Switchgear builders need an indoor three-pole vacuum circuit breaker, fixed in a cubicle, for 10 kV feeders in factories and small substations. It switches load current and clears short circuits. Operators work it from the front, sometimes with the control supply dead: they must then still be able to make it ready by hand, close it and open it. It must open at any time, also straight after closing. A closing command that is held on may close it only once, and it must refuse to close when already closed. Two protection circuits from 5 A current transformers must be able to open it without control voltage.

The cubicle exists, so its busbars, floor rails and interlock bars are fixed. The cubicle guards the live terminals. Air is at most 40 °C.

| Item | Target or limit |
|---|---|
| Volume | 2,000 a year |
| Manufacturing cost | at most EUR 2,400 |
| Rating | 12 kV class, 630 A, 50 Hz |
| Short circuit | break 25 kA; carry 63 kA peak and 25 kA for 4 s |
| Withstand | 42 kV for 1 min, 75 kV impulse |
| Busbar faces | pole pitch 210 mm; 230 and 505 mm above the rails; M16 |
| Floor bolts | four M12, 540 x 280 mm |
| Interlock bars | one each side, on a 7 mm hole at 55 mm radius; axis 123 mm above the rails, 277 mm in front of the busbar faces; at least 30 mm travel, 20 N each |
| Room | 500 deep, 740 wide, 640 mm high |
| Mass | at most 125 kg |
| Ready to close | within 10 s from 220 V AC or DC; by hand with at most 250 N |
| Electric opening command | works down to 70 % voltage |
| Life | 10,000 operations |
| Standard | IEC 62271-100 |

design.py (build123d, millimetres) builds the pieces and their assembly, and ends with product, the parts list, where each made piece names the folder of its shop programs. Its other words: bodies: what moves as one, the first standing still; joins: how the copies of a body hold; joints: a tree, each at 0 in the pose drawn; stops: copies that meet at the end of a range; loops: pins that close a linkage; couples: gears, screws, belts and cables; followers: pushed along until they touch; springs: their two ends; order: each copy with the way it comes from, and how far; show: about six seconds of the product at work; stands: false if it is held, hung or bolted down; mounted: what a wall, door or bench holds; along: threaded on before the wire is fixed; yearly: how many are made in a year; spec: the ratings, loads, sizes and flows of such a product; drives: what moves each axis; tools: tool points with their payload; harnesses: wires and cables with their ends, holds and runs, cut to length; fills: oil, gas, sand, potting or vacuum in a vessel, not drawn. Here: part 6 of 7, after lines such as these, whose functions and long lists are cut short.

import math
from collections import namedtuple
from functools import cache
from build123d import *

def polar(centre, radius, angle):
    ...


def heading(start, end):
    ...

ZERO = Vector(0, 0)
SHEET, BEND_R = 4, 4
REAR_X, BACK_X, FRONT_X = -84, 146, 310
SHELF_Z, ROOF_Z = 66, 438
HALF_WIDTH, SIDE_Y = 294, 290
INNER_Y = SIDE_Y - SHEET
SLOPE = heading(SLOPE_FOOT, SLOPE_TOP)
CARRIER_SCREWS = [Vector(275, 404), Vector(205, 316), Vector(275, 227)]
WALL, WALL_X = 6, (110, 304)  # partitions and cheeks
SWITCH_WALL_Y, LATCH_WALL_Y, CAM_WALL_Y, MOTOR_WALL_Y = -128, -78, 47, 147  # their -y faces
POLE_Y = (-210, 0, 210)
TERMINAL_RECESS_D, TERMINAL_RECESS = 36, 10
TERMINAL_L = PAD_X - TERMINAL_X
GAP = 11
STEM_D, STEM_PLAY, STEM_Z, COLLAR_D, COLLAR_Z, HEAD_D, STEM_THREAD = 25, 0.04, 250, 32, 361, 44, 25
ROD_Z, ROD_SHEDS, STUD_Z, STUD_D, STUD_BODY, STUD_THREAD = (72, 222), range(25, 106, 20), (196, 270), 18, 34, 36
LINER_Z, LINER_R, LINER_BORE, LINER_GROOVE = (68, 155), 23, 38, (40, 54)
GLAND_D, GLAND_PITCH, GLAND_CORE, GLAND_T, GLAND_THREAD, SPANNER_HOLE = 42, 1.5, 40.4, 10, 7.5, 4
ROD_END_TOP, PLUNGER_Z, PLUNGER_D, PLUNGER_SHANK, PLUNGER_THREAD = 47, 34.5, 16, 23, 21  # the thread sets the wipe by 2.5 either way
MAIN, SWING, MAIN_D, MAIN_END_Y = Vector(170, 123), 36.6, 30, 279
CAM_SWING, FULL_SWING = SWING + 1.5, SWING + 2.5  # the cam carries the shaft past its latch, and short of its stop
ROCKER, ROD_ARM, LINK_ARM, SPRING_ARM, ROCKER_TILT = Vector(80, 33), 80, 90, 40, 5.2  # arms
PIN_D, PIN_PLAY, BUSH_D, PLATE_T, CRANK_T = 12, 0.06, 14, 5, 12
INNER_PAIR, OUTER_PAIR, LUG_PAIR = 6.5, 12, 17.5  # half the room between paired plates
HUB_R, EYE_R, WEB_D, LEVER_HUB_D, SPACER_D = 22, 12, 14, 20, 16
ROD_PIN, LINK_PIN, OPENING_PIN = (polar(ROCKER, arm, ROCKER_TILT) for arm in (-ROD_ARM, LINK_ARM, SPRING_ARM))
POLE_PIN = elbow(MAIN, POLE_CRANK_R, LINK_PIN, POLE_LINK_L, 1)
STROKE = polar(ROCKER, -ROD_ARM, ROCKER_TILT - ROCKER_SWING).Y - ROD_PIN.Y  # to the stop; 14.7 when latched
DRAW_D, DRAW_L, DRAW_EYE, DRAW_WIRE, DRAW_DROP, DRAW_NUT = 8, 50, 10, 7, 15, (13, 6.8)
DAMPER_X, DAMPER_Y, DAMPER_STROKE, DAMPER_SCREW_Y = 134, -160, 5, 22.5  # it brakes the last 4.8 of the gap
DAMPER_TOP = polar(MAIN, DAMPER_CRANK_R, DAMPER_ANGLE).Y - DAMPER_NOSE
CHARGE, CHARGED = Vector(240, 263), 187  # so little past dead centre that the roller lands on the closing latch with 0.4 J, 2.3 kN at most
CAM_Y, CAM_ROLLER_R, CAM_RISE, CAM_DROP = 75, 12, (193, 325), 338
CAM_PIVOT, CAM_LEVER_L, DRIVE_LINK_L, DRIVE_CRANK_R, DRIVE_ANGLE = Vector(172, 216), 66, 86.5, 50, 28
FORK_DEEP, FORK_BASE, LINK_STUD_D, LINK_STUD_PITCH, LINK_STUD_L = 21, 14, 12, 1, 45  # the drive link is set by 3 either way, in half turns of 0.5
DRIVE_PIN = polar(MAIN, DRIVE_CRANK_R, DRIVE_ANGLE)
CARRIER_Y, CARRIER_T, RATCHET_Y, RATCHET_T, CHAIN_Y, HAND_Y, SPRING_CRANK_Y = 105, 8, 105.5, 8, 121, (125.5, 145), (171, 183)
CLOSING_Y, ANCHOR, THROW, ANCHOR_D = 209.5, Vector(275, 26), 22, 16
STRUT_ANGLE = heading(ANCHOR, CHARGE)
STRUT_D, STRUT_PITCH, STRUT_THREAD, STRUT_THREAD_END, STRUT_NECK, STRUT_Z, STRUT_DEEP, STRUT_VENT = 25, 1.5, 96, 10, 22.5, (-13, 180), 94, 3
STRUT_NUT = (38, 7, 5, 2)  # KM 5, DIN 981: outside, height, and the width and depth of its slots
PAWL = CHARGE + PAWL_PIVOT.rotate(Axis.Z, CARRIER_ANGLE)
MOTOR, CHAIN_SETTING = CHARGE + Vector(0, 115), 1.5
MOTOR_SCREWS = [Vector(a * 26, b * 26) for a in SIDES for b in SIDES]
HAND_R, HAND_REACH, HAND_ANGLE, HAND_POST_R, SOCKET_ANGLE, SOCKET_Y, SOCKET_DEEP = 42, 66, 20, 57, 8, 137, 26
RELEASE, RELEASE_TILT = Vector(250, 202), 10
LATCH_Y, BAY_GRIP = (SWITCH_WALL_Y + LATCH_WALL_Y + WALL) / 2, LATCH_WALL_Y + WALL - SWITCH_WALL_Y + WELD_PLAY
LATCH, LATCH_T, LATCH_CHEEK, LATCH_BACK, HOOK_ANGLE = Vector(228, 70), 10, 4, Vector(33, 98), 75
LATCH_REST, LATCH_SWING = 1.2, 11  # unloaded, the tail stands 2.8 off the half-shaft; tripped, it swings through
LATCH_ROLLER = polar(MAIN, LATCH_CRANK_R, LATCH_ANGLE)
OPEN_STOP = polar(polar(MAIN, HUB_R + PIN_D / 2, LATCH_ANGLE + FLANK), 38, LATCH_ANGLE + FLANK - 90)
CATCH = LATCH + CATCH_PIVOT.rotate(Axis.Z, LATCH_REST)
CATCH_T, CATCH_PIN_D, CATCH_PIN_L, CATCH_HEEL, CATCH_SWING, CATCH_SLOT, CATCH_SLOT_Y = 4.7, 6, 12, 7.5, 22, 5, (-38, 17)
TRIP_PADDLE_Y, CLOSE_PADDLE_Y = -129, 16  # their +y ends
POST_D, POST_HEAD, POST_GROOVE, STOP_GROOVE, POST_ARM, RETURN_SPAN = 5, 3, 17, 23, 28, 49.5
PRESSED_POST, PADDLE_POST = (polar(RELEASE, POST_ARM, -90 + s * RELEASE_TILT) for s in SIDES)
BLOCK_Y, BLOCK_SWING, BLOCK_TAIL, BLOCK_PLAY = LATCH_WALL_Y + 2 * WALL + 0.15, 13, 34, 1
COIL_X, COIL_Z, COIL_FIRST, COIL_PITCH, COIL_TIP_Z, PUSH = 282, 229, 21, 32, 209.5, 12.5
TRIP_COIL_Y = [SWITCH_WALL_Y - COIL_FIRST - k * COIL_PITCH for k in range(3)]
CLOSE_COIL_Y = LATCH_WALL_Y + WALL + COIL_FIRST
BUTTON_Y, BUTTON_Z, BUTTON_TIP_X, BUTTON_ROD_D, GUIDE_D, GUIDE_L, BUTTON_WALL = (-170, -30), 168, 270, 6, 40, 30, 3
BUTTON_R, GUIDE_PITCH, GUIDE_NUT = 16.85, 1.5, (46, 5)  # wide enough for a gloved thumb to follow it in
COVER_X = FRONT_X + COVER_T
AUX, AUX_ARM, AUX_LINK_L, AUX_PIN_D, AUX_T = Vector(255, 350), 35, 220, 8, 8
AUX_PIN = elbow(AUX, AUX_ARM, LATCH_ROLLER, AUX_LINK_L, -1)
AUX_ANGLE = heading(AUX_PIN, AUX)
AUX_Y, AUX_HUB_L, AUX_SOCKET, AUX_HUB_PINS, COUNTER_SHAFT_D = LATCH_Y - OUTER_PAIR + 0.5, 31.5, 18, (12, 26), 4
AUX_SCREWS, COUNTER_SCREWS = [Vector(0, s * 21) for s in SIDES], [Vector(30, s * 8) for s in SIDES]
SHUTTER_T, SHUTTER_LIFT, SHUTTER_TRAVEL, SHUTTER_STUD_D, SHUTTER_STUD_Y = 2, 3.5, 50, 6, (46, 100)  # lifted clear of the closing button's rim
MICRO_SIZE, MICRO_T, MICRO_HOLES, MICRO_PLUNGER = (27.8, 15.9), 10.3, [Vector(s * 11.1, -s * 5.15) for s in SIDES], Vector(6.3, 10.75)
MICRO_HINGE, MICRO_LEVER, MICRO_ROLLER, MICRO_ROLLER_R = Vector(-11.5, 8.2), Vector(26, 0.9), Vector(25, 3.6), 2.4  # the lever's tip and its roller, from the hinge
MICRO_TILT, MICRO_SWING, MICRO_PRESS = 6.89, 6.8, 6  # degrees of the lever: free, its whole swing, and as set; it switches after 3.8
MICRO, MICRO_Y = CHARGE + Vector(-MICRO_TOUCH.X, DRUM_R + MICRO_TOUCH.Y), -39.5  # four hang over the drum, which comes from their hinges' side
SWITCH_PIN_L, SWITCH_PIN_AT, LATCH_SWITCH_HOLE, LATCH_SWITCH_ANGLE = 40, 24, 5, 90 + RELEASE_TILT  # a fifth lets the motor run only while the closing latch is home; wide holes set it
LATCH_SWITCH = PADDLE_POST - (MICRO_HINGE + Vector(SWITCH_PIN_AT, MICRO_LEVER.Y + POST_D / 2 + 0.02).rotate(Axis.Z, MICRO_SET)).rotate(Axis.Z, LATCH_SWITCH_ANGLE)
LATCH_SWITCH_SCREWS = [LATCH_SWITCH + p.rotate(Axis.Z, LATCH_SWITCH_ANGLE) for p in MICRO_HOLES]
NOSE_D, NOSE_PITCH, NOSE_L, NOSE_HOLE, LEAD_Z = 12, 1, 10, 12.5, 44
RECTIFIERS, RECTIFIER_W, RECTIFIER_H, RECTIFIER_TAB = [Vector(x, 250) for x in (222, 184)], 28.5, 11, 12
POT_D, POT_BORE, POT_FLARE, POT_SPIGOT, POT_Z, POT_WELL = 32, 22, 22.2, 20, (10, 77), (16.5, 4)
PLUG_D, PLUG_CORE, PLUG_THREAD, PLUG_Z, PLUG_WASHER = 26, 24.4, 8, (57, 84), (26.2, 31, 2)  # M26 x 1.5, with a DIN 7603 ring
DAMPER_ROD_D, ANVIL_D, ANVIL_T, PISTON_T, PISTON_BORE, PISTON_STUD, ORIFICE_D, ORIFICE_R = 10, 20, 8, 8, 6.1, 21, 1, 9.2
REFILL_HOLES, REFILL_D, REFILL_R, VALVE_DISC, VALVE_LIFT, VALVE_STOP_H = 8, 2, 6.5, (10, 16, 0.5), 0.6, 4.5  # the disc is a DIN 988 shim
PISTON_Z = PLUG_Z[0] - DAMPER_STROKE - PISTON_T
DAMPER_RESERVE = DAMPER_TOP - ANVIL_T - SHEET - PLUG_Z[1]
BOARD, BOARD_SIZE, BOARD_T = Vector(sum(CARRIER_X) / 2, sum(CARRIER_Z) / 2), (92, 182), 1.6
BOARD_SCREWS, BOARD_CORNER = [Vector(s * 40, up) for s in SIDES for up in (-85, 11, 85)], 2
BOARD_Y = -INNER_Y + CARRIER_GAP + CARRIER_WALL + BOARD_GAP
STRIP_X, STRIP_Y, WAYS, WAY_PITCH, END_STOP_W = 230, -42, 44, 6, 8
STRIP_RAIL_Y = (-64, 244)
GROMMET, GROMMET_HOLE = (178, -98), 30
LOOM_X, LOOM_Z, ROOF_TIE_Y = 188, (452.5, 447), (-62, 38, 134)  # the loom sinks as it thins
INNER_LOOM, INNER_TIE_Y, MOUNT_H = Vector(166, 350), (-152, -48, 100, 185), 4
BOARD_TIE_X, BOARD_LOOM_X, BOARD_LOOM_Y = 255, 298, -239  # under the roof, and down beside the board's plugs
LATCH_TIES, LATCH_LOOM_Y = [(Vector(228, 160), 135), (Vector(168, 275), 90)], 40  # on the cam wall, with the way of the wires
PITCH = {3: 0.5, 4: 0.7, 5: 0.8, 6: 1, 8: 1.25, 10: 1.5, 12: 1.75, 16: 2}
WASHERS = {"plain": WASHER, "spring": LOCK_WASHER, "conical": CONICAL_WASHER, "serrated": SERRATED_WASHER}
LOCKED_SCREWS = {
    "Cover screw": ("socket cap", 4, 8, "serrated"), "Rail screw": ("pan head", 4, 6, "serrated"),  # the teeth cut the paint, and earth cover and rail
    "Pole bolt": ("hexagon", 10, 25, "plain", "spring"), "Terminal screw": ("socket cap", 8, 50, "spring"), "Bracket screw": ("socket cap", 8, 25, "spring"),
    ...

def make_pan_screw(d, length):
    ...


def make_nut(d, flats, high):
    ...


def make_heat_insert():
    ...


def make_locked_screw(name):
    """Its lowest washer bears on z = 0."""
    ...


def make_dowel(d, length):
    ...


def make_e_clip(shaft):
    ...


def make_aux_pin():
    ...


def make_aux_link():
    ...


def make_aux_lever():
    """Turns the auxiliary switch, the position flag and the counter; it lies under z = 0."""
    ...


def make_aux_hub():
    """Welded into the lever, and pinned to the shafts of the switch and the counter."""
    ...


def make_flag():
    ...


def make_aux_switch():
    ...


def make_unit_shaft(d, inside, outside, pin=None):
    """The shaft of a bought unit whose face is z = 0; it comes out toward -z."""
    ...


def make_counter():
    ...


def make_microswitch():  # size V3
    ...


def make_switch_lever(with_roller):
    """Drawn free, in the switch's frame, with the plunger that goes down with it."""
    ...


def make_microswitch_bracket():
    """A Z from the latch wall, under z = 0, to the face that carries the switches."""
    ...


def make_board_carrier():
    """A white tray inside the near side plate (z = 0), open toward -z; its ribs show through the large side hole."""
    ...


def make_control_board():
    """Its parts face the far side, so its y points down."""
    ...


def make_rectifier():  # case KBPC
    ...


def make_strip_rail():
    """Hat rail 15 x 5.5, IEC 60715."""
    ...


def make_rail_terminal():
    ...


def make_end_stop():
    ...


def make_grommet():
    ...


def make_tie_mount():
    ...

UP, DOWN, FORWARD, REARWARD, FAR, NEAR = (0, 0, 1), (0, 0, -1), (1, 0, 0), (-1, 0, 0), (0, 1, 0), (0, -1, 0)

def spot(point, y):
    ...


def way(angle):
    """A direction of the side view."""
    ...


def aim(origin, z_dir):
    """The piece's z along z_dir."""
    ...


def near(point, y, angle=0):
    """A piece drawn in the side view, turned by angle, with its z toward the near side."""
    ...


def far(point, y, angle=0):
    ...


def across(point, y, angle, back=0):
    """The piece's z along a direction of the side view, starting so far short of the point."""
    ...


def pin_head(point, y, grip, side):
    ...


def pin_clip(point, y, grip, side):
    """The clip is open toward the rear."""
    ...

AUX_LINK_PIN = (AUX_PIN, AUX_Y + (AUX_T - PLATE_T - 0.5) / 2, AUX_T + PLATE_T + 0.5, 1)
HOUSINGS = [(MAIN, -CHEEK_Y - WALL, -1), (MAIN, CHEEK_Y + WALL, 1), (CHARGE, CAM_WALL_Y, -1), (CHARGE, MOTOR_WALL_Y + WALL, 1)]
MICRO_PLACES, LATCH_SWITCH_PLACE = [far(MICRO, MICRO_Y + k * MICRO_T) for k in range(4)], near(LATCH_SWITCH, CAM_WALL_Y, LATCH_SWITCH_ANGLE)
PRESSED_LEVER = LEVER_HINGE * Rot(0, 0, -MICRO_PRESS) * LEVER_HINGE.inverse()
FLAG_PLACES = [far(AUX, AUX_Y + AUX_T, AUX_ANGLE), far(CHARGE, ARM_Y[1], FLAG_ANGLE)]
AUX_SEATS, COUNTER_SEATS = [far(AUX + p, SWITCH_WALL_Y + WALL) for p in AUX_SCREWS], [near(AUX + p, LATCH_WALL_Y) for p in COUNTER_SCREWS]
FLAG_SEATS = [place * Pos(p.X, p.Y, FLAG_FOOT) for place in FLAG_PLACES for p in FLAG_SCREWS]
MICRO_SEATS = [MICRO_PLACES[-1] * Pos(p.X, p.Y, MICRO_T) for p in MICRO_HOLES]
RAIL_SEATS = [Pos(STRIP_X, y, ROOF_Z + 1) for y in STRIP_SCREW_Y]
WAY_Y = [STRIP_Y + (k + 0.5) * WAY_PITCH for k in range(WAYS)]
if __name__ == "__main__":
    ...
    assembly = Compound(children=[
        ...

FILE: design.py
        near(LATCH_ROLLER, LATCH_Y - OUTER_PAIR, heading(LATCH_ROLLER, AUX_PIN)) * make_aux_link(),  # Auxiliary link-1
        near(AUX, AUX_Y, AUX_ANGLE) * make_aux_lever(),  # Auxiliary lever-1
        near(AUX, AUX_Y, AUX_ANGLE) * make_aux_hub(),  # Auxiliary hub-1
        pin_head(*AUX_LINK_PIN) * make_aux_pin(),  # Auxiliary pin-1
        pin_clip(*AUX_LINK_PIN) * make_e_clip(AUX_PIN_D),  # Auxiliary clip-1
        *[across(AUX, AUX_Y + y, AUX_ANGLE + 90, 8) * make_dowel(2, SPACER_D) for y in AUX_HUB_PINS],  # Lever pin
        near(AUX, SWITCH_WALL_Y) * make_aux_switch(),  # Auxiliary switch-1
        near(AUX, SWITCH_WALL_Y, AUX_ANGLE) * make_unit_shaft(AUX_PIN_D, 30, 33, AUX_Y + AUX_HUB_PINS[0] - SWITCH_WALL_Y),  # Auxiliary switch shaft-1
        *[seat * make_locked_screw("Auxiliary screw") for seat in AUX_SEATS],  # Auxiliary screw
        far(AUX, LATCH_WALL_Y + WALL) * make_counter(),  # Counter-1
        far(AUX, LATCH_WALL_Y + WALL, AUX_ANGLE) * make_unit_shaft(COUNTER_SHAFT_D, 15, 18, LATCH_WALL_Y + WALL - AUX_Y - AUX_HUB_PINS[1]),  # Counter shaft-1
        *[seat * make_locked_screw("Counter screw") for seat in COUNTER_SEATS],  # Counter screw
        FLAG_PLACES[0] * make_flag(),  # Position flag-1
        FLAG_PLACES[1] * make_flag(),  # Charge flag-1
        *[seat * make_locked_screw("Flag screw") for seat in FLAG_SEATS],  # Flag screw
        near(MICRO, LATCH_WALL_Y + WALL) * make_microswitch_bracket(),  # Microswitch bracket-1
        *[place * make_microswitch() for place in MICRO_PLACES],  # Microswitch
        *[place * PRESSED_LEVER * make_switch_lever(True) for place in MICRO_PLACES],  # Microswitch lever
        *[seat * make_locked_screw("Microswitch screw") for seat in MICRO_SEATS],  # Microswitch screw
        LATCH_SWITCH_PLACE * make_microswitch(),  # Latch switch-1
        LATCH_SWITCH_PLACE * PRESSED_LEVER * make_switch_lever(False),  # Latch switch lever-1
        *[far(p, CAM_WALL_Y + WALL) * make_locked_screw("Latch switch screw") for p in LATCH_SWITCH_SCREWS],  # Latch switch screw
        *[near(p, CAM_WALL_Y - MICRO_T) * make_nut(3, 5.5, 4) for p in LATCH_SWITCH_SCREWS],  # Latch switch nut
        far(PADDLE_POST, CLOSE_PADDLE_Y - LATCH_T - 1) * make_dowel(POST_D, SWITCH_PIN_L),  # Switch pin-1

        near(BOARD, -INNER_Y) * make_board_carrier(),  # Board carrier-1
        *[near(p, -INNER_Y) * make_heat_insert() for p in CARRIER_SCREWS],  # Carrier insert
        *[near(p, -SIDE_Y) * make_locked_screw("Carrier screw") for p in CARRIER_SCREWS],  # Carrier screw
        far(BOARD, BOARD_Y) * make_control_board(),  # Control board-1
        *[far(BOARD + p, BOARD_Y + BOARD_T) * make_pan_screw(2.9, 9.5) for p in BOARD_SCREWS],  # Board screw
        *[near(p, SWITCH_WALL_Y) * make_rectifier() for p in RECTIFIERS],  # Rectifier
        *[near(p, SWITCH_WALL_Y - RECTIFIER_H) * make_locked_screw("Rectifier screw") for p in RECTIFIERS],  # Rectifier screw
        Pos(STRIP_X, STRIP_RAIL_Y[0], ROOF_Z) * make_strip_rail(),  # Terminal rail-1
        *[seat * make_locked_screw("Rail screw") for seat in RAIL_SEATS],  # Rail screw
        *[Pos(STRIP_X, y, ROOF_Z) * make_rail_terminal() for y in WAY_Y],  # Rail terminal
        *[Pos(STRIP_X, y, ROOF_Z) * make_end_stop() for y in (STRIP_Y - END_STOP_W / 2, STRIP_Y + WAYS * WAY_PITCH + END_STOP_W / 2)],  # End stop
        Pos(*GROMMET, ROOF_Z) * make_grommet(),  # Grommet-1
        *[Pos(LOOM_X, y, ROOF_Z) * make_tie_mount() for y in ROOF_TIE_Y],  # Tie mount
        *[aim((BACK_X + SHEET, y, INNER_LOOM.Y), FORWARD) * Rot(0, 0, 90) * make_tie_mount() for y in INNER_TIE_Y],  # Tie mount
        aim((BOARD_TIE_X, BOARD_LOOM_Y, ROOF_Z - SHEET), DOWN) * Rot(0, 0, 90) * make_tie_mount(),  # Tie mount
        *[near(p, CAM_WALL_Y, angle - 90) * make_tie_mount() for p, angle in LATCH_TIES],  # Tie mount
    ])


# ======== The product
def made(folder, material, finish, *threads, **more):
    return {"folder": folder, "material": material, "finish": finish, **({"threads": list(threads)} if threads else {}), **more}


def unit(name, material, finish, grams, *threads):
    return {"bought": name, "material": material, "finish": finish, "grams": grams, **({"threads": list(threads)} if threads else {})}


def thread(male, d, z0, z1, at=ZERO, pitch=None):
    return {"male": male, "d": d, "pitch": pitch or PITCH[d], "from": [at.X, at.Y, z0], "to": [at.X, at.Y, z1]}


def locked_screw(name):
    head, d, length, *washers = LOCKED_SCREWS[name]
    return unit(f"{head} screw M{d}x{length} with captive {' and '.join(kind + ' washer' for kind in washers)}, DIN 6900", "steel", ZINC,
                round(0.00785 * make_locked_screw(name).volume, 1), thread(True, d, 0, sum(WASHERS[kind][d][2] for kind in washers) - length))


def copies(name, first, last):
    return [f"{name}-{k}" for k in range(first, last + 1)]


def share(name, k, count):
    """The k-th set of so many copies."""
    return copies(name, (k - 1) * count + 1, k * count)


def put(what, start=None, travel=None, **more):
    return {"put": [what] if isinstance(what, str) else what, **({"from": list(start), "travel": travel} if start else {}), **more}


def group(name, *steps):
    return {"group": name, "steps": list(steps)}


def hinge(name, on, point, y, limits=None, **more):
    """Positive turns are clockwise in the side view."""
    return {"name": name, "type": "hinge", "on": on, "moves": name, "at": spot(point, y), "axis": FAR, **({"range": limits} if limits else {}), **more}


def slide(name, on, at, axis, limits, **more):
    return {"name": name, "type": "slide", "on": on, "moves": name, "at": at, "axis": axis, "range": limits, **more}


def hooks(copy, body_a, a, body_b, b, y, hook):
    return {"copy": copy, "from": [body_a, spot(polar(a, -hook, heading(a, b)), y)], "to": [body_b, spot(polar(b, hook, heading(a, b)), y)]}


GREY, RED = "#d6dedf paint", "#9b2d1c plastic"
MILD, STRONG, CASE, FREE, ZINC = "mild steel S235", "structural steel S355", "case-hardening steel 16MnCr5", "free-cutting steel 11SMnPb30", "zinc steel"
BLACK, STAINLESS, SPRING = "blackened steel", "stainless steel 304L", "spring steel"
MOTOR_NAME = "gear motor 220 V DC 70 W, 25 N m at 12 rpm, suppressed with brush chokes and capacitors"
AUX_NAME, COUNTER_NAME = "rotary auxiliary switch, 8 NO + 8 NC, 10 A 250 V", "mechanical stroke counter, 5 digits"
MICRO_NAME, LATCH_SWITCH_NAME = "lever microswitch V3, roller lever 25 mm, 16 A 250 V", "lever microswitch V3, lever 26 mm, 16 A 250 V"
BACKSTOP_NAME, HAND_CLUTCH_NAME = "one-way ball bearing CSK25, 25 x 52 x 15, 85 N m", "one-way ball bearing CSK35, 35 x 72 x 17, 175 N m"

PIECES = {
    **{name: locked_screw(name) for name in LOCKED_SCREWS},
    "Shell": made("shell", MILD, GREY), "Floor": made("floor", MILD, GREY), "Side plate": made("side_plate", MILD, GREY),
    "Side boss": made("side_boss", MILD, GREY), "Cheek": made("cheek", MILD, GREY), "Switch wall": made("switch_wall", MILD, GREY),
    "Latch wall": made("latch_wall", MILD, GREY), "Cam wall": made("cam_wall", MILD, GREY), "Motor wall": made("motor_wall", MILD, GREY),
    "Pivot lug": made("pivot_lug", MILD, GREY), "Front rail": made("front_rail", MILD, GREY), "Front cover": made("front_cover", "steel DC01", GREY),
    "Window pane": made("window_pane", "PC V0", "clear plastic"), "Hole plug": unit("snap-in hole plug 36, for 4 mm sheet", "PA6 V0", "light grey plastic", 4),
    "Handle holder": made("handle_holder", MILD, GREY), "Charging handle": made("charging_handle", "alloy steel 42CrMo4", ZINC),
    "Handle grip": unit("pear grip 29 x 64, push-on for a 10 mm rod", "rubber", "#303030 plastic", 30),
    **{name: unit("hexagon weld nut DIN 929 M12", "steel", "steel", 14, thread(False, 12, 0, 10)) for name in ("Earth nut", "Floor nut")},
    "Flag mask": made("flag_mask", "steel DC01", GREY),
    "Shutter": made("shutter", "steel DC01", ZINC), "Shutter stud": made("shutter_stud", FREE, ZINC), "Shutter clip": {"bought": "DIN6799 5"},
    "Warning plate": unit("self-adhesive warning plate 40 x 80 x 1, 'Closing spring always under force: let it down by its nuts before service'", "aluminium", "#f2c200 paint", 8.6),
    "Earth tag": made("earth_tag", "brass C260", "#d8402c paint"), "Earth washer": {"bought": "ISO7089 M12"}, "Earth bolt": {"bought": "ISO4017 M12x25"},
    "Holder screw": {"bought": "ISO4762 M6x10", "finish": ZINC},

    "Insulating cylinder": made("cylinder", "cast epoxy", RED), "Pole cap": made("cap", "PC V0", RED), "Bore skirt": made("bore_skirt", "silicone HTV", "#9b2d1c rubber"),
    "Foot insert": made("foot_insert", "brass C360", "brass"), "Column insert": made("column_insert", "brass C360", "brass"),
    "Terminal": made("terminal", "copper ETP", "silver", thread(False, 16, 0, TERMINAL_L - TERMINAL_RECESS)),
    "Busbar washer": {"bought": "ISO7089 M16"}, "Busbar lock washer": unit("spring washer DIN 7980 M16", "spring steel", ZINC, 8), "Busbar screw": {"bought": "ISO4762 M16x40", "finish": ZINC},
    "Upper bracket": made("upper_bracket", "aluminium A356", "silver"), "Lower bracket": made("lower_bracket", "aluminium A356", "silver"),
    "Stem washer": unit("conical spring washer DIN 6796 M12", "spring steel", ZINC, 12), "Stem screw": {"bought": "ISO4762 M12x35"},
    "Envelope": made("envelope", "ceramic Al2O3", "white"), "End cup": made("end_cup", STAINLESS, "stainless"), "End shield": made("end_shield", STAINLESS, "stainless"),
    "Vapour shield": made("vapour_shield", "copper OFHC", "copper"), "Bellows shield": made("bellows_shield", STAINLESS, "stainless"),
    "Bellows": made("bellows", "stainless steel 316L", "stainless"), "Guide seat": made("guide_seat", STAINLESS, "stainless"),
    "Getter": unit("zirconium getter on a stainless ring 54 x 44", "stainless steel 304", "grey steel", 5),
    "Fixed stem": made("fixed_stem", "copper OFHC", "copper"), "Moving stem": made("moving_stem", "copper OFHC", "copper", thread(False, 12, 0, STEM_THREAD)),
    "Fixed contact": made("fixed_contact", "copper-chromium contact", "copper"), "Moving contact": made("moving_contact", "copper-chromium contact", "copper"),
    "Contact support": made("contact_support", STAINLESS, "stainless"), "Stem guide": made("stem_guide", "PA6-GF30 V0", "black plastic"),
    "Stem clamp": made("stem_clamp", "copper ETP", "silver"), "Flexible link": unit("flexible copper foil strap 50 x 7.5, press-welded ends", "copper ETP", "copper", 415),
    "Insulating rod": made("insulating_rod", "cast epoxy", RED),
    "Rod stud": made("rod_stud", "steel C45", ZINC, thread(True, 12, STUD_Z[1] - STUD_Z[0] - STUD_THREAD, STUD_Z[1] - STUD_Z[0])),
    "Rod liner": made("rod_liner", FREE, ZINC, thread(False, GLAND_D, 0, GLAND_THREAD, pitch=GLAND_PITCH)),
    "Rod gland": made("rod_gland", "brass C360", "brass", thread(True, GLAND_D, 0, GLAND_THREAD, pitch=GLAND_PITCH)),
    "Rod plunger": made("rod_plunger", "steel C45", ZINC, thread(True, 12, 0, PLUNGER_THREAD)),
    "Rod end": made("rod_end", "alloy steel 42CrMo4", "nickel", thread(False, 12, PIN_D / 2, ROD_END_TOP - ROD_PIN.Y)),
    "Contact spring": made("contact_spring", SPRING, BLACK), "Stem locknut": {"bought": "ISO4035 M12"}, "Rod locknut": {"bought": "ISO4035 M12"},

    "Main shaft": made("main_shaft", STRONG, ZINC), "Pole crank": made("pole_crank", STRONG, ZINC), "Drive crank": made("drive_crank", STRONG, ZINC),
    "Latch crank": made("latch_crank", STRONG, ZINC), "Damper crank": made("damper_crank", STRONG, ZINC), "Blocking crank": made("blocking_crank", STRONG, ZINC),
    "Bearing housing": made("bearing_housing", FREE, ZINC), "Bearing inner ring": {"bought": "BEARING 6205"}, "Bearing outer ring": {"bought": "BEARING 6205"},
    "Backstop inner ring": unit(BACKSTOP_NAME, "steel", "steel", 45), "Backstop outer ring": unit(BACKSTOP_NAME, "steel", "steel", 95),
    "Shaft saddle": made("shaft_saddle", "bronze CuSn12", "bronze"),
    "Near sleeve": made("near_sleeve", MILD, ZINC), "Far sleeve": made("far_sleeve", MILD, ZINC), "Interlock lever": made("interlock_lever", STRONG, ZINC),
    "Sleeve key": unit("parallel key DIN 6885 A 8x7x14", "steel", "steel", 5), "Sleeve washer": unit("large washer ISO 7093 M10, yellow zinc", "steel", "brass", 12),
    "Sleeve lock washer": unit("spring washer DIN 7980 M10", SPRING, BLACK, 2.3), "Sleeve bolt": {"bought": "ISO4017 M10x20", "finish": BLACK},
    "Shaft circlip": {**unit("shaft circlip DIN 471 25 x 1.2", SPRING, BLACK, 1.9), "flexible": True},
    "Pole link": made("pole_link", STRONG, ZINC), "Link web": made("link_web", MILD, ZINC), "Link locknut": {"bought": "ISO4035 M12x1"},
    "Link fork": made("link_fork", STRONG, ZINC, thread(False, LINK_STUD_D, FORK_DEEP, FORK_DEEP + FORK_BASE, pitch=LINK_STUD_PITCH)),
    "Link stud": unit("stud bolt DIN 976 M12x1 x 45, 8.8", "steel", ZINC, 36, thread(True, LINK_STUD_D, 0, LINK_STUD_L, pitch=LINK_STUD_PITCH)),
    "Rocker": made("rocker", STRONG, ZINC), "Cam lever": made("cam_lever", STRONG, ZINC), "Lever hub": made("lever_hub", MILD, ZINC),
    "Link pin": made("link_pin", "steel C45", BLACK), "Rocker pin": made("rocker_pin", "steel C45", BLACK), "Bay pin": made("bay_pin", "steel C45", BLACK),
    "Short pin": made("short_pin", "steel C45", BLACK), "Cam lever pin": made("cam_lever_pin", "steel C45", BLACK), "Pin clip": {"bought": "DIN6799 9"},
    "Spring hanger": made("spring_hanger", MILD, ZINC), "Opening spring": made("opening_spring", SPRING, BLACK),
    "Draw bolt": unit("eye bolt M8x50, closed eye 10", "steel", ZINC, 35, thread(True, DRAW_D, DRAW_EYE / 2 + DRAW_WIRE + 1, DRAW_EYE / 2 + DRAW_WIRE + DRAW_L)),
    "Draw nut": {"bought": "ISO4032 M8"}, "Rocker spring pin": unit("grooved pin ISO 8745 8x32", "steel", "steel", 12.5),
    "Damper foot": made("damper_foot", MILD, BLACK),
    "Damper body": made("damper_body", MILD, BLACK, thread(False, PLUG_D, POT_Z[1] - PLUG_THREAD - 1, POT_Z[1], pitch=GLAND_PITCH)),
    "Damper plug": made("damper_plug", "brass C360", "brass", thread(True, PLUG_D, POT_Z[1] - PLUG_THREAD, POT_Z[1] - 0.5, pitch=GLAND_PITCH)),
    "Plug washer": unit("sealing ring DIN 7603 A 26 x 31", "copper", "copper", 3.8), "Damper seal": unit("O-ring 10 x 2 NBR 70", "rubber NBR", "black rubber", 0.15),
    "Damper rod": made("damper_rod", "alloy steel 42CrMo4", "chrome", thread(True, 6, -PISTON_STUD, 2 - PISTON_T)),
    "Damper piston": made("damper_piston", "brass C360", "brass"), "Damper spring": made("damper_spring", SPRING, "steel"),
    "Valve stop": made("valve_stop", FREE, "steel"), "Valve disc": unit("shim ring DIN 988 10 x 16 x 0.5", "steel", "steel", 0.5),
    "Piston nut": unit("all-metal lock nut ISO 7042 M6", "steel", ZINC, 2.8, thread(False, 6, 0, 6)),

    "Charging shaft": made("charging_shaft", STRONG, "steel"), "Spring crank": made("spring_crank", STRONG, "steel"), "Crank pin": made("crank_pin", "alloy steel 42CrMo4", "steel"),
    "Anchor pin": made("anchor_pin", "steel C45", BLACK), "Anchor clip": {"bought": "DIN6799 12"}, "Closing spring": made("closing_spring", SPRING, BLACK),
    "Spring guide": made("spring_guide", "steel C45", BLACK, thread(True, STRUT_D, STRUT_THREAD_END, STRUT_THREAD, pitch=STRUT_PITCH)),
    "Spring rod": made("spring_rod", "steel C45", BLACK), "Spring seat": made("spring_seat", FREE, ZINC),
    "Spring nut": unit("slotted nut DIN 981 KM 5, M25 x 1.5", "steel", BLACK, 28, thread(False, STRUT_D, 0, STRUT_NUT[1], pitch=STRUT_PITCH)),
    "Inner anchor spacer": made("inner_anchor_spacer", FREE, ZINC), "Outer anchor spacer": made("outer_anchor_spacer", FREE, ZINC),
    "Crank bearing inner ring": {"bought": "BEARING 6003"}, "Crank bearing outer ring": {"bought": "BEARING 6003"},
    "Crank circlip": {**unit("shaft circlip DIN 471 17 x 1", SPRING, BLACK, 0.8), "flexible": True},
    "Shaft shim": unit("shim ring 25 x 33 x 1", "steel", "steel", 3), "Shaft key": unit("parallel key DIN 6885 A 8x7x36", "steel", "steel", 15),

    "Closing cam": made("closing_cam", CASE, BLACK), "Cam spacer": made("cam_spacer", FREE, ZINC), "Cam roller": made("cam_roller", CASE, "steel"),
    "Short spacer": made("short_spacer", FREE, ZINC), "Long spacer": made("long_spacer", FREE, ZINC),
    "Pawl carrier": made("pawl_carrier", "alloy steel 42CrMo4", ZINC), "Drive pawl": made("drive_pawl", CASE, BLACK), "Pivot stud": made("pivot_stud", "alloy steel 42CrMo4", BLACK),
    "Pawl spring": made("pawl_spring", SPRING, "steel"), "Spring peg": unit("spring pin ISO 8752 3x6", SPRING, BLACK, 0.2),
    "Pawl lifter": made("pawl_lifter", "steel C45", BLACK), "Wheel journal": made("wheel_journal", "bronze CuSn12", "bronze"), "Ratchet wheel": made("ratchet_wheel", CASE, BLACK),
    "Chain wheel": made("chain_wheel", "steel C45", BLACK), "Wheel pin": unit("spring pin ISO 8752 5x16", SPRING, BLACK, 2),
    "Chain": unit("endless charging chain ISO 606 06B-1, 50 links, one of them a connecting link", "steel", "grey steel", 195), "Motor sprocket": made("motor_sprocket", "steel C45", BLACK),
    "Motor clutch": unit("drawn cup roller clutch with needle bearings HFL2026, 20 x 26 x 26, 28.5 N m", "steel", "steel", 28),
    "Motor case": unit(MOTOR_NAME, "steel", "black paint", 2300, *[thread(False, 6, 0, 14, p) for p in MOTOR_SCREWS]),
    "Motor shaft": unit(MOTOR_NAME, "steel", "steel", 175),
    "Sprocket washer": unit("support washer DIN 988 20 x 28 x 2", "steel", "steel", 4.7), "Thrust washer": unit("support washer DIN 988 35 x 45 x 2", "steel", "steel", 10),
    "Sprocket clip": {**unit("shaft circlip DIN 471 20 x 1.2", SPRING, BLACK, 1.3), "flexible": True},
    "Hand lever": made("hand_lever", "cast steel", ZINC), "Hand clutch": unit(HAND_CLUTCH_NAME, "steel", "steel", 210), "Hand clutch inner ring": unit(HAND_CLUTCH_NAME, "steel", "steel", 90),
    "Latch arm": made("latch_arm", STRONG, ZINC), "Arm pin": unit("spring pin ISO 8752 6x35", SPRING, BLACK, 5), "Arm roller": made("arm_roller", CASE, "steel"),
    "Roller stud": made("roller_stud", CASE, "steel"), "Stud clip": {"bought": "DIN6799 6"}, "Needle cage": unit("needle roller and cage assembly K 8x11x8", "steel", "steel", 1.1),
    "Switch drum": made("switch_drum", "acetal (POM)", "white plastic"), "Drum pin": unit("spring pin ISO 8752 3x18", SPRING, BLACK, 0.6),

    "Latch roller": made("latch_roller", CASE, "steel"), "Holding latch": made("holding_latch", CASE, BLACK), "Latch spacer": made("latch_spacer", FREE, ZINC),
    "Holding pawl": made("holding_pawl", CASE, BLACK), "Holding pawl spring": made("holding_pawl_spring", SPRING, "steel"), "Latch spring": made("latch_spring", SPRING, "steel"),
    "Holding pawl pin": unit("coiled spring pin ISO 8748 6x12", SPRING, BLACK, 1.9), "Holding pawl peg": unit("spring pin ISO 8752 2x6", SPRING, BLACK, 0.1),
    "Release spacer": made("release_spacer", FREE, ZINC), "Stop post": made("stop_post", "alloy steel 42CrMo4", BLACK),
    "Half-shaft": made("half_shaft", "alloy steel 42CrMo4", "steel"), "Release bush": unit("flanged composite bush 12 x 14 x 7", "bronze", "bronze", 3),
    "Half-shaft clip": {"bought": "DIN6799 9"}, "Paddle hub": made("paddle_hub", MILD, ZINC), "Hub pin": unit("spring pin ISO 8752 3x18", SPRING, BLACK, 0.6),
    "Closing latch": made("closing_latch", CASE, BLACK), "Closing shaft": made("closing_shaft", CASE, "steel"), "Release paddle": made("release_paddle", "steel DC01", ZINC),
    "Blocking pawl": made("blocking_pawl", STRONG, ZINC), "Stop pin": made("stop_pin", "steel C45", BLACK),
    "Spring post": made("spring_post", FREE, ZINC), "Return spring": made("return_spring", SPRING, "steel"), "Hand lever spring": made("hand_lever_spring", SPRING, "steel"),
    "Trip coil bracket": made("trip_coil_bracket", MILD, ZINC), "Close coil bracket": made("close_coil_bracket", MILD, ZINC),
    "Solenoid nut": {"bought": "ISO4035 M12x1"}, "Solenoid washer": unit("serrated lock washer DIN 6798 A M12", SPRING, ZINC, 1.4),
    "Solenoid core": made("solenoid_core", FREE, ZINC, thread(True, NOSE_D, -NOSE_L, -2 * NOSE_PITCH, pitch=NOSE_PITCH)), "Solenoid yoke": made("solenoid_yoke", MILD, ZINC),
    "Solenoid liner": made("solenoid_liner", "brass C260", "brass"), "Bobbin": made("bobbin", "PBT-GF30 V0", "black plastic"),
    "Voltage winding": made("voltage_winding", "copper winding", "copper"), "Current winding": made("current_winding", "copper winding", "copper"),
    "Armature": made("armature", FREE, "nickel"), "Push rod": made("push_rod", "brass C360", "brass"), "Push rod clip": {"bought": "DIN6799 4"},
    "Solenoid spring": made("solenoid_spring", "stainless steel 304", "stainless"), "Residual shim": unit("brass shim washer 5.1 x 9.5 x 0.3", "brass", "brass", 0.13),
    "Button guide": made("button_guide", "acetal (POM)", "black plastic", thread(True, GUIDE_D, -GUIDE_L, -1, pitch=GUIDE_PITCH)),
    "Button nut": unit("panel nut M40 x 1.5", "brass", "nickel", 24, thread(False, GUIDE_D, 0, GUIDE_NUT[1], pitch=GUIDE_PITCH)), "Button spring": made("button_spring", SPRING, "steel"),
    "Trip button": made("button", "acetal (POM)", "red plastic"), "Close button": made("button", "acetal (POM)", "green plastic"),
    "Button rod": made("button_rod", FREE, ZINC), "Button clip": {"bought": "DIN6799 5"},
    "Auxiliary link": made("aux_link", STRONG, ZINC), "Auxiliary lever": made("aux_lever", MILD, ZINC), "Auxiliary hub": made("aux_hub", MILD, ZINC),
    "Auxiliary pin": made("aux_pin", "steel C45", BLACK), "Auxiliary clip": {"bought": "DIN6799 6"}, "Lever pin": unit("spring pin ISO 8752 2x16", SPRING, BLACK, 0.3),
    "Auxiliary switch": unit(AUX_NAME, "PBT-GF30 V0", "light grey plastic", 330, *[thread(False, 5, 0, 9, p) for p in AUX_SCREWS]),
    "Auxiliary switch shaft": unit(AUX_NAME, "steel", "steel", 25),
    "Counter": unit(COUNTER_NAME, "ABS", "black plastic", 80, *[thread(False, 4, 0, 9, p) for p in COUNTER_SCREWS]),
    "Counter shaft": unit(COUNTER_NAME, "steel", "steel", 3),
    "Position flag": made("flag", "ABS", "green plastic"), "Charge flag": made("flag", "ABS", "yellow plastic"),
    "Microswitch bracket": made("microswitch_bracket", "steel DC01", ZINC), "Microswitch": unit(MICRO_NAME, "pbt", "black plastic", 6.1),
    "Microswitch lever": unit(MICRO_NAME, "stainless steel 304", "stainless", 0.84), "Needle bearing": unit("needle roller bearing NK 12/12, 12 x 19 x 12", "steel", "steel", 12),
    "Latch switch": unit(LATCH_SWITCH_NAME, "pbt", "black plastic", 6.1), "Latch switch lever": unit(LATCH_SWITCH_NAME, "stainless steel 304", "stainless", 0.6),
    "Latch switch nut": {"bought": "ISO10511 M3"}, "Switch pin": unit("spring pin ISO 8752 5x40", SPRING, BLACK, 3.9),

    "Board carrier": made("board_carrier", "PC-ABS V0", "white plastic"), "Carrier insert": {"bought": "INSERT M5x6"},
    "Control board": made("control_board", "FR4", "green"), "Board screw": {"bought": "TAPPING 2.9x9.5"},
    "Rectifier": unit("bridge rectifier KBPC3510, 35 A 1000 V, tabs 6.3", "aluminium", "grey steel", 28),
    "Terminal rail": unit("hat rail IEC 60715 15 x 5.5, 308 long", "steel", ZINC, 55),
    "Rail terminal": unit("miniature rail terminal 2.5 mm2 24 A 500 V", "PA6 V0", "#e2e6ee plastic", 5),
    "End stop": unit("end stop clip for a 15 mm hat rail", "PA6 V0", "#e2e6ee plastic", 5), "Grommet": unit("rubber grommet 26 x 30, for 4 mm sheet", "rubber", "black rubber", 3),
    "Tie mount": unit("self-adhesive cable tie mount 20 x 20", "PA6 V0", "light grey plastic", 0.8),
}

POLES = list(enumerate(POLE_Y, 1))
PARTITIONS = ["Switch wall-1", "Latch wall-1", "Cam wall-1", "Motor wall-1"]
WALLS = [*copies("Side plate", 1, 2), *copies("Cheek", 1, 2), *PARTITIONS]
COILS = [(1, "close coil", "Voltage winding-1", CLOSE_COIL_Y), (2, "trip coil", "Voltage winding-2", TRIP_COIL_Y[0]),
         (3, "current coil A", "Current winding-1", TRIP_COIL_Y[1]), (4, "current coil C", "Current winding-2", TRIP_COIL_Y[2])]
BUTTONS = [(1, "trip button", "Trip button-1", BUTTON_Y[0]), (2, "close button", "Close button-1", BUTTON_Y[1])]
MAIN_CRANKS = [*copies("Pole crank", 1, 3), "Drive crank-1", "Latch crank-1", "Latch crank-2", "Damper crank-1", "Blocking crank-1"]
POST_SEATS = {"Stop post": ["Paddle hub-1", "Paddle hub-3", "Hand lever-1"],
              "Spring post": ["Blocking pawl-1", "Holding latch-1", "Switch wall-1", "Latch wall-1", "Motor wall-1", "Latch wall-1", "Latch wall-1"]}
SLEEVE_BOLTING = ("Sleeve washer", "Sleeve lock washer", "Sleeve bolt")
RELEASE_SWING, HAND_SWING = 2 * RELEASE_TILT, 2 * HAND_ANGLE

BODIES = {
    "frame": ["Shell-1"],
    "main shaft": ["Main shaft-1", *MAIN_CRANKS, "Bearing inner ring-1", "Bearing inner ring-2", "Near sleeve-1", "Far sleeve-1", "Interlock lever-1", "Interlock lever-2",
                   *[f"{name}-{k}" for name in ("Shaft circlip", "Sleeve key", *SLEEVE_BOLTING) for k in (1, 2)], "Link pin-8", "Pin clip-12", "Latch roller-1", "Short spacer-2"],
    **{f"link {k}": [*share("Pole link", k, 2), f"Link web-{k}", f"Short pin-{k}", f"Pin clip-{k}", f"Link pin-{k}", f"Pin clip-{k + 4}"] for k, _ in POLES},
    **{f"rocker {k}": [*share("Rocker", k, 2), f"Lever hub-{k}", f"Rocker spring pin-{k}", f"Link pin-{k + 3}", f"Pin clip-{k + 7}"] for k, _ in POLES},
    **{f"rod {k}": [f"{name}-{k}" for name in ("Rod plunger", "Rod end", "Rod locknut")] for k, _ in POLES},
    **{f"contact {k}": [*[f"{name}-{k}" for name in ("Moving stem", "Moving contact", "Bellows shield", "Stem clamp", "Clamp screw", "Insulating rod", "Rod stud", "Stem locknut",
                                                     "Rod liner", "Rod gland")],
                        f"Contact support-{2 * k - 1}", *share("Link screw", 2 * k, 2)] for k, _ in POLES},
    "damper": ["Damper rod-1", "Damper piston-1", "Valve stop-1", "Piston nut-1"],
    "refill valve": ["Valve disc-1"],
    "drive link": [*copies("Link fork", 1, 2), "Link stud-1", *copies("Link locknut", 1, 2), "Short pin-4", "Pin clip-4"],
    "cam lever": ["Cam lever-1", "Cam lever-2", "Lever hub-4", "Link pin-7", "Pin clip-11", "Cam roller-1"],
    "charging shaft": ["Charging shaft-1", "Spring crank-1", "Crank pin-1", "Shaft shim-1", "Shaft circlip-3", "Shaft key-1", "Closing cam-1", "Cam spacer-1", "Pawl carrier-1",
                       "Pivot stud-1", "Roller stud-1", "Wheel journal-1", "Latch arm-1", "Arm pin-1", "Arm roller-1", "Switch drum-1", "Drum pin-1", "Bearing inner ring-3",
                       "Stud clip-1", "Needle cage-1", "Backstop inner ring-1", "Spring peg-2", "Charge flag-1", *share("Flag screw", 2, 2), "Crank bearing inner ring-1", "Crank circlip-1"],
    "spring guide": ["Spring guide-1", "Spring nut-1", "Spring nut-2", "Spring seat-1"],
    "spring rod": ["Spring rod-1", "Crank bearing outer ring-1"],
    "ratchet": ["Ratchet wheel-1", "Chain wheel-1", "Wheel pin-1", "Wheel pin-2", "Thrust washer-1", "Hand clutch inner ring-1"],
    "pawl": ["Drive pawl-1", "Spring peg-1"],
    "motor": ["Motor shaft-1", "Sprocket washer-1", "Sprocket clip-1"],
    "motor freewheel": ["Motor clutch-1", "Motor sprocket-1"],
    "hand lever": ["Hand lever-1", "Hand clutch-1", "Stop post-3"],
    "holding latch": ["Holding latch-1", "Spring post-2", "Holding pawl pin-1"],
    "holding pawl": ["Holding pawl-1", "Holding pawl peg-1"],
    "half-shaft": ["Half-shaft-1", "Half-shaft clip-1", "Half-shaft clip-2", "Paddle hub-1", "Paddle hub-2", "Hub pin-1", "Hub pin-2", "Release paddle-1",
                   *copies("Paddle screw", 1, 4), "Stop post-1"],
    "closing latch": ["Closing latch-1", "Closing shaft-1", "Hub pin-3", "Release spacer-1", "Paddle hub-3", "Release paddle-2", *copies("Paddle screw", 5, 8), "Stop post-2",
                      "Switch pin-1"],
    "blocking pawl": ["Blocking pawl-1", "Spring post-1"],
    **{name: [f"Armature-{k}", f"Push rod-{k}", f"Residual shim-{k}", f"Push rod clip-{k}"] for k, name, _, _ in COILS},
    **{name: [button, f"Button rod-{k}", f"Button clip-{k}"] for k, name, button, _ in BUTTONS},
    "shutter": ["Shutter-1"],
    "auxiliary link": ["Auxiliary link-1"],
    "auxiliary switch": ["Auxiliary lever-1", "Auxiliary hub-1", "Auxiliary pin-1", "Auxiliary clip-1", "Auxiliary switch shaft-1", "Counter shaft-1", "Lever pin-1", "Lever pin-2",
                         "Position flag-1", *share("Flag screw", 1, 2)],
    **{f"microswitch {k}": [f"Microswitch lever-{k}"] for k in range(1, 5)},
    "latch switch": ["Latch switch lever-1"],
}

JOINS = [
    ["Floor-1", "Shell-1", "weld"], ["Front rail-1", "Shell-1", "weld"], ["Earth nut-1", "Shell-1", "weld"], ["Handle holder-1", "Side plate-2", "weld"],  # MIG, stitched
    *[[wall, sheet, "weld"] for wall in WALLS for sheet in ("Shell-1", "Floor-1")], *[[wall, "Front rail-1", "weld"] for wall in PARTITIONS],
    *[[lug, "Shell-1", "weld"] for lug in copies("Pivot lug", 1, 6)], *[[nut, "Floor-1", "weld"] for nut in copies("Floor nut", 1, 4)], ["Flag mask-1", "Front cover-1", "weld"],
    *[[boss, f"Side plate-{k}", "weld"] for k in (1, 2) for boss in share("Side boss", k, 2)],
    ["Handle grip-1", "Charging handle-1", "press"], ["Hole plug-1", "Side plate-2", "snap"], *[[pane, "Front cover-1", "glue"] for pane in copies("Window pane", 1, 3)],
    *[join for k, _ in POLES for join in (
        *[[insert, f"Insulating cylinder-{k}", "overmould"] for insert in share("Foot insert", k, 5) + share("Column insert", k, 8)],
        [f"Pole cap-{k}", f"Insulating cylinder-{k}", "snap"], [f"Bore skirt-{k}", f"Insulating cylinder-{k}", "press"],
        *[[cup, f"Envelope-{k}", "braze"] for cup in share("End cup", k, 2)], [f"Vapour shield-{k}", f"Envelope-{k}", "braze"],  # sealed in the vacuum furnace
        [f"Fixed stem-{k}", f"End cup-{2 * k}", "braze"], [f"Getter-{k}", f"End cup-{2 * k}", "weld"], [f"Guide seat-{k}", f"End cup-{2 * k - 1}", "braze"],
        [f"Fixed contact-{k}", f"Fixed stem-{k}", "braze"], [f"Moving contact-{k}", f"Moving stem-{k}", "braze"], [f"Bellows shield-{k}", f"Moving stem-{k}", "braze"],
        *[[shield, cup, "weld"] for shield, cup in zip(share("End shield", k, 2), share("End cup", k, 2))],
        *[[support, f"{side} contact-{k}", "braze"] for support, side in zip(share("Contact support", k, 2), ("Moving", "Fixed"))],
        [f"Bellows-{k}", f"End cup-{2 * k - 1}", "braze"],
        [f"Stem clamp-{k}", f"Moving stem-{k}", "clamp"], [f"Rod stud-{k}", f"Insulating rod-{k}", "overmould"], [f"Rod liner-{k}", f"Insulating rod-{k}", "overmould"],
        [f"Rod gland-{k}", f"Rod liner-{k}", "glue"],  # threadlocker
        *[[plate, f"Link web-{k}", "weld"] for plate in share("Pole link", k, 2)], *[[plate, f"Lever hub-{k}", "weld"] for plate in share("Rocker", k, 2)],
        [f"Rocker spring pin-{k}", f"Rocker-{2 * k}", "press"])],
    *[[crank, "Main shaft-1", "weld"] for crank in MAIN_CRANKS],
    *[[f"Cam lever-{k}", "Lever hub-4", "weld"] for k in (1, 2)],
    ["Interlock lever-1", "Near sleeve-1", "weld"], ["Interlock lever-2", "Far sleeve-1", "weld"],
    *[[f"Bearing outer ring-{k}", f"Bearing housing-{k}", "press"] for k in (1, 2, 3)], ["Backstop outer ring-1", "Bearing housing-4", "press"],
    ["Bearing inner ring-1", "Main shaft-1", "press"], ["Crank bearing inner ring-1", "Crank pin-1", "press"], ["Crank bearing outer ring-1", "Spring rod-1", "press"],
    *[[piece, "Charging shaft-1", "press"] for piece in ("Backstop inner ring-1", "Arm pin-1", "Drum pin-1")],
    ["Spring crank-1", "Charging shaft-1", "weld"], ["Crank pin-1", "Spring crank-1", "weld"],
    ["Pivot stud-1", "Pawl carrier-1", "press"], ["Roller stud-1", "Latch arm-1", "press"],
    ["Spring peg-1", "Drive pawl-1", "press"], ["Spring peg-2", "Pawl carrier-1", "press"], ["Auxiliary hub-1", "Auxiliary lever-1", "weld"],
    *[[piece, "Ratchet wheel-1", "press"] for piece in ("Chain wheel-1", "Wheel pin-1", "Wheel pin-2")],
    ["Motor clutch-1", "Motor sprocket-1", "press"], ["Hand clutch-1", "Hand lever-1", "press"], ["Hand clutch inner ring-1", "Ratchet wheel-1", "press"],
    *[[f"Release bush-{k}", wall, "press"] for k, wall in enumerate(("Cheek-1", "Switch wall-1"), 1)],
    *[[f"Needle bearing-{k}", wall, "press"] for k, wall in enumerate(("Latch wall-1", "Cam wall-1"), 1)], ["Switch pin-1", "Closing latch-1", "press"],
    *[[f"Hub pin-{k}", "Half-shaft-1", "press"] for k in (1, 2)], ["Hub pin-3", "Closing shaft-1", "press"], *[[f"Lever pin-{k}", "Auxiliary hub-1", "press"] for k in (1, 2)],
    *[[f"{post}-{k}", seat, "press"] for post, seats in POST_SEATS.items() for k, seat in enumerate(seats, 1)],
    ["Holding pawl pin-1", "Holding latch-1", "press"], ["Holding pawl peg-1", "Holding pawl-1", "press"],
    *[join for k, _, winding, _ in COILS for join in (
        [f"Push rod-{k}", f"Armature-{k}", "press"], [f"Solenoid liner-{k}", f"Solenoid yoke-{k}", "glue"],  # retaining compound
        [winding, f"Bobbin-{k}", "glue"], [f"Bobbin-{k}", f"Solenoid yoke-{k}", "glue"])],  # varnish
    ["Damper body-1", "Damper foot-1", "weld"], *[[insert, "Board carrier-1", "press"] for insert in copies("Carrier insert", 1, 3)],  # the inserts are melted in
    *[[f"Button rod-{k}", button, "overmould"] for k, _, button, _ in BUTTONS],
    *[[f"End stop-{k}", "Terminal rail-1", "clamp"] for k in (1, 2)], *[[mount, "Shell-1", "glue"] for mount in copies("Tie mount", 1, 8)],
    ["Warning plate-1", "Shell-1", "glue"], *[[stud, "Front cover-1", "press"] for stud in copies("Shutter stud", 1, 2)],
    *[[mount, "Cam wall-1", "glue"] for mount in copies("Tie mount", 9, 10)],
]

JOINTS = [
    hinge("main shaft", "frame", MAIN, 0, [0, FULL_SWING]),
    *[joint for k, y in POLES for joint in (
        hinge(f"link {k}", "main shaft", POLE_PIN, y), hinge(f"rocker {k}", "frame", ROCKER, y),
        slide(f"rod {k}", "frame", [0, y, LINER_Z[0]], UP, [0, STROKE]),  # the rod slides in the contact's gland, and the contact in the pole's guide
        slide(f"contact {k}", f"rod {k}", [0, y, LINER_Z[0]], UP, [GAP - STROKE, 0]))],
    slide("damper", "frame", [DAMPER_X, DAMPER_Y, DAMPER_TOP], UP, [-DAMPER_RESERVE, DAMPER_STROKE]),
    slide("refill valve", "damper", [DAMPER_X, DAMPER_Y, SHEET + PISTON_Z - VALVE_LIFT], UP, [0, VALVE_LIFT]),  # the oil moves it
    hinge("drive link", "main shaft", DRIVE_PIN, CAM_Y), hinge("cam lever", "frame", CAM_PIVOT, CAM_Y),
    # One cycle of a shaft that turns on without end. Past CHARGED it needs the closing latch released, and its cam then turns the main shaft
    hinge("charging shaft", "frame", CHARGE, CAM_Y, [0, 360], after={"close button": PUSH, "main shaft": CAM_SWING}),
    hinge("spring guide", "frame", ANCHOR, CLOSING_Y), slide("spring rod", "spring guide", spot(polar(ANCHOR, STRUT_Z[1], STRUT_ANGLE), CLOSING_Y), way(STRUT_ANGLE), [-2 * THROW, 0]),
    hinge("ratchet", "charging shaft", CHARGE, CHAIN_Y),
    hinge("pawl", "charging shaft", PAWL, RATCHET_Y + 4, [0, 9]),
    hinge("motor", "frame", MOTOR, MOTOR_WALL_Y), hinge("motor freewheel", "motor", MOTOR, CHAIN_Y),
    hinge("hand lever", "frame", CHARGE, SOCKET_Y, [0, HAND_SWING]),
    hinge("holding latch", "frame", LATCH, LATCH_Y, [0, LATCH_REST + LATCH_SWING], after={"trip button": PUSH}),  # each of the three trip coils frees it too
    hinge("holding pawl", "holding latch", CATCH, LATCH_Y, [-CATCH_SWING, 0]), hinge("half-shaft", "frame", RELEASE, LATCH_Y, [0, RELEASE_SWING]),
    hinge("closing latch", "frame", RELEASE, 0, [0, RELEASE_SWING]), hinge("blocking pawl", "frame", OPEN_STOP, BLOCK_Y - WALL / 2, [-BLOCK_SWING, 0]),
    *[slide(name, "frame", [COIL_X, y, COIL_Z], DOWN, [0, PUSH]) for _, name, _, y in COILS],
    *[slide(name, "frame", [COVER_X, y, BUTTON_Z], REARWARD, [0, PUSH]) for _, name, _, y in BUTTONS],
    slide("shutter", "frame", [COVER_X + SHUTTER_LIFT, SHUTTER_STUD_Y[0], BUTTON_Z], FAR, [-SHUTTER_TRAVEL, 0]),
    hinge("auxiliary link", "main shaft", LATCH_ROLLER, AUX_Y), hinge("auxiliary switch", "frame", AUX, SWITCH_WALL_Y),
    *[hinge(f"microswitch {k}", "frame", MICRO + Vector(MICRO_HINGE.X, -MICRO_HINGE.Y), MICRO_Y + (k - 0.5) * MICRO_T, [MICRO_PRESS - MICRO_SWING, MICRO_PRESS]) for k in range(1, 5)],
    hinge("latch switch", "frame", LATCH_SWITCH + MICRO_HINGE.rotate(Axis.Z, LATCH_SWITCH_ANGLE), CAM_WALL_Y - MICRO_T / 2, [-MICRO_PRESS, MICRO_SWING - MICRO_PRESS]),
]


def pole_steps(k):
    cups, shields, supports = (share(name, k, 2) for name in ("End cup", "End shield", "Contact support"))
    return [
        group(f"lower cup {k}", put(cups[0]), put(shields[0], UP, 20)),
        group(f"moving electrode {k}", put(f"Moving stem-{k}"), put(supports[0], UP, 10), put(f"Moving contact-{k}", UP, 10), put(f"Bellows shield-{k}", DOWN, 120),
              put(f"Bellows-{k}", DOWN, 120), put(f"@lower cup {k}", DOWN, 90), put(f"Guide seat-{k}", DOWN, 70)),
        group(f"fixed electrode {k}", put(cups[1]), put(f"Getter-{k}", DOWN, 20), put(shields[1], DOWN, 20), put(f"Fixed stem-{k}", UP, 80),
              put(supports[1], DOWN, 70), put(f"Fixed contact-{k}", DOWN, 70)),
        group(f"interrupter {k}", put(f"Envelope-{k}"), put(f"Vapour shield-{k}", UP, 120), put(f"@moving electrode {k}", DOWN, 90), put(f"@fixed electrode {k}", UP, 130)),
        group(f"lower conductor {k}", put(f"Lower bracket-{k}"), put(f"Flexible link-{k}", DOWN, 80), put(share("Link screw", 2 * k - 1, 2), FORWARD, 25),
              put(f"Stem clamp-{k}", UP, 30), put(share("Link screw", 2 * k, 2), FORWARD, 45)),
        group(f"drive rod {k}", put(f"Insulating rod-{k}"), put(f"Rod liner-{k}", DOWN, 90), put(f"Rod stud-{k}", UP, 30), put(f"Contact spring-{k}", DOWN, 90), put(f"Rod plunger-{k}", DOWN, 30),
              put(f"Rod gland-{k}", DOWN, 45), put(f"Rod locknut-{k}", DOWN, 25), put(f"Rod end-{k}", DOWN, 20), put(f"Stem locknut-{k}", UP, 30)),
        group(f"pole insert {k}", put(f"@interrupter {k}"), put(f"Stem guide-{k}", DOWN, 90), put(share("Guide screw", k, 2), DOWN, 15),
              put(f"@lower conductor {k}", DOWN, 40), put(f"Clamp screw-{k}", NEAR, 50), put(f"@drive rod {k}", DOWN, 80)),
        group(f"pole {k}", put(f"Insulating cylinder-{k}"), put(share("Foot insert", k, 5)[:4], DOWN, 30), put(f"Foot insert-{5 * k}", FORWARD, 30),
              put(share("Column insert", 2 * k - 1, 4), DOWN, 220), put(share("Column insert", 2 * k, 4), UP, 110), put(f"@pole insert {k}", DOWN, 430),
              put(share("Bracket screw", 2 * k - 1, 4), DOWN, 210), put(f"Bore skirt-{k}", DOWN, 160), put(f"Upper bracket-{k}", UP, 100), put(share("Bracket screw", 2 * k, 4), UP, 100),
              put(f"Stem washer-{k}", UP, 80), put(f"Stem screw-{k}", UP, 110), put(share("Terminal", k, 2), REARWARD, 45), put(share("Terminal screw", k, 4), REARWARD, 60)),
    ]


def moves(*legs):
    """A path outward, from directions and lengths in turn."""
    return [[c * length for c in direction] for direction, length in zip(legs[::2], legs[1::2])]


def reach(what, *legs):
    """Brought in through the open front."""
    return put(what, path=moves(*legs, FORWARD, 220))


def pinned(pin, clip, side):
    return put(pin, (0, side, 0), 45), put(clip, FORWARD, 15)


def housing_bolts(k, travel, *detour):
    top, rear, bottom = share("Housing bolt", k, 3)
    out = (0, HOUSINGS[k - 1][2], 0)
    return reach(rear, out, travel, *detour), reach([top, bottom], out, travel)


BRACE_DETOURS = ((UP, 20), (), (FAR, 50, DOWN, 50))  # round the auxiliary switch and the motor
ORDER = [
    # The welded frame. The partitions are reamed in line before the cheeks cover their axes, and the cheeks before shell and side plates come
    put("Floor-1"), put(copies("Floor nut", 1, 4), UP, 15), put(PARTITIONS, UP, 10), put("Front rail-1", FORWARD, 20),
    put(copies("Cheek", 1, 2), UP, 10),
    group("shell", put("Shell-1"), put("Earth nut-1", FORWARD, 20), put(copies("Pivot lug", 1, 6), DOWN, 70)), put("@shell", UP, 60),
    put("Side plate-1", NEAR, 20), put("Side plate-2", FAR, 20),
    put(share("Side boss", 1, 2), NEAR, 20), put([*share("Side boss", 2, 2), "Handle holder-1"], FAR, 20),
    reach(copies("Release bush", 1, 2), FAR, 10), reach("Needle bearing-1", FAR, 15), reach("Needle bearing-2", NEAR, 10),
    reach([*copies("Tie mount", 4, 7), "Warning plate-1"]), reach("Tie mount-8", DOWN, 25),
    # Rockers, damper and main shaft
    *[step for k, pin_path in enumerate((moves(NEAR, 125), moves(NEAR, 55, DOWN, 50), moves(FAR, 125)), 1) for step in (
        group(f"rocker {k}", put(f"Lever hub-{k}"), put(f"Rocker-{2 * k - 1}", NEAR, 10), put(f"Rocker-{2 * k}", FAR, 10), put(f"Rocker spring pin-{k}", FAR, 40)),
        reach(f"@rocker {k}", FORWARD, 110, UP, 16), put(f"Rocker pin-{k}", path=pin_path), put(f"Pin clip-{12 + k}", FORWARD, 15),
        group(f"hanger {k}", put(f"Spring hanger-{k}"), put(f"Draw bolt-{k}", way(SLOPE + 180), 55), *[put(nut, way(SLOPE), 25) for nut in share("Draw nut", k, 2)]), reach(f"@hanger {k}"),
        group(f"link {k}", put(f"Link web-{k}"), put(f"Pole link-{2 * k - 1}", NEAR, 10), put(f"Pole link-{2 * k}", FAR, 10)))],
    put(copies("Hanger screw", 1, 6), way(SLOPE + 90), 20), put(copies("Opening spring", 1, 3), FORWARD, 60),
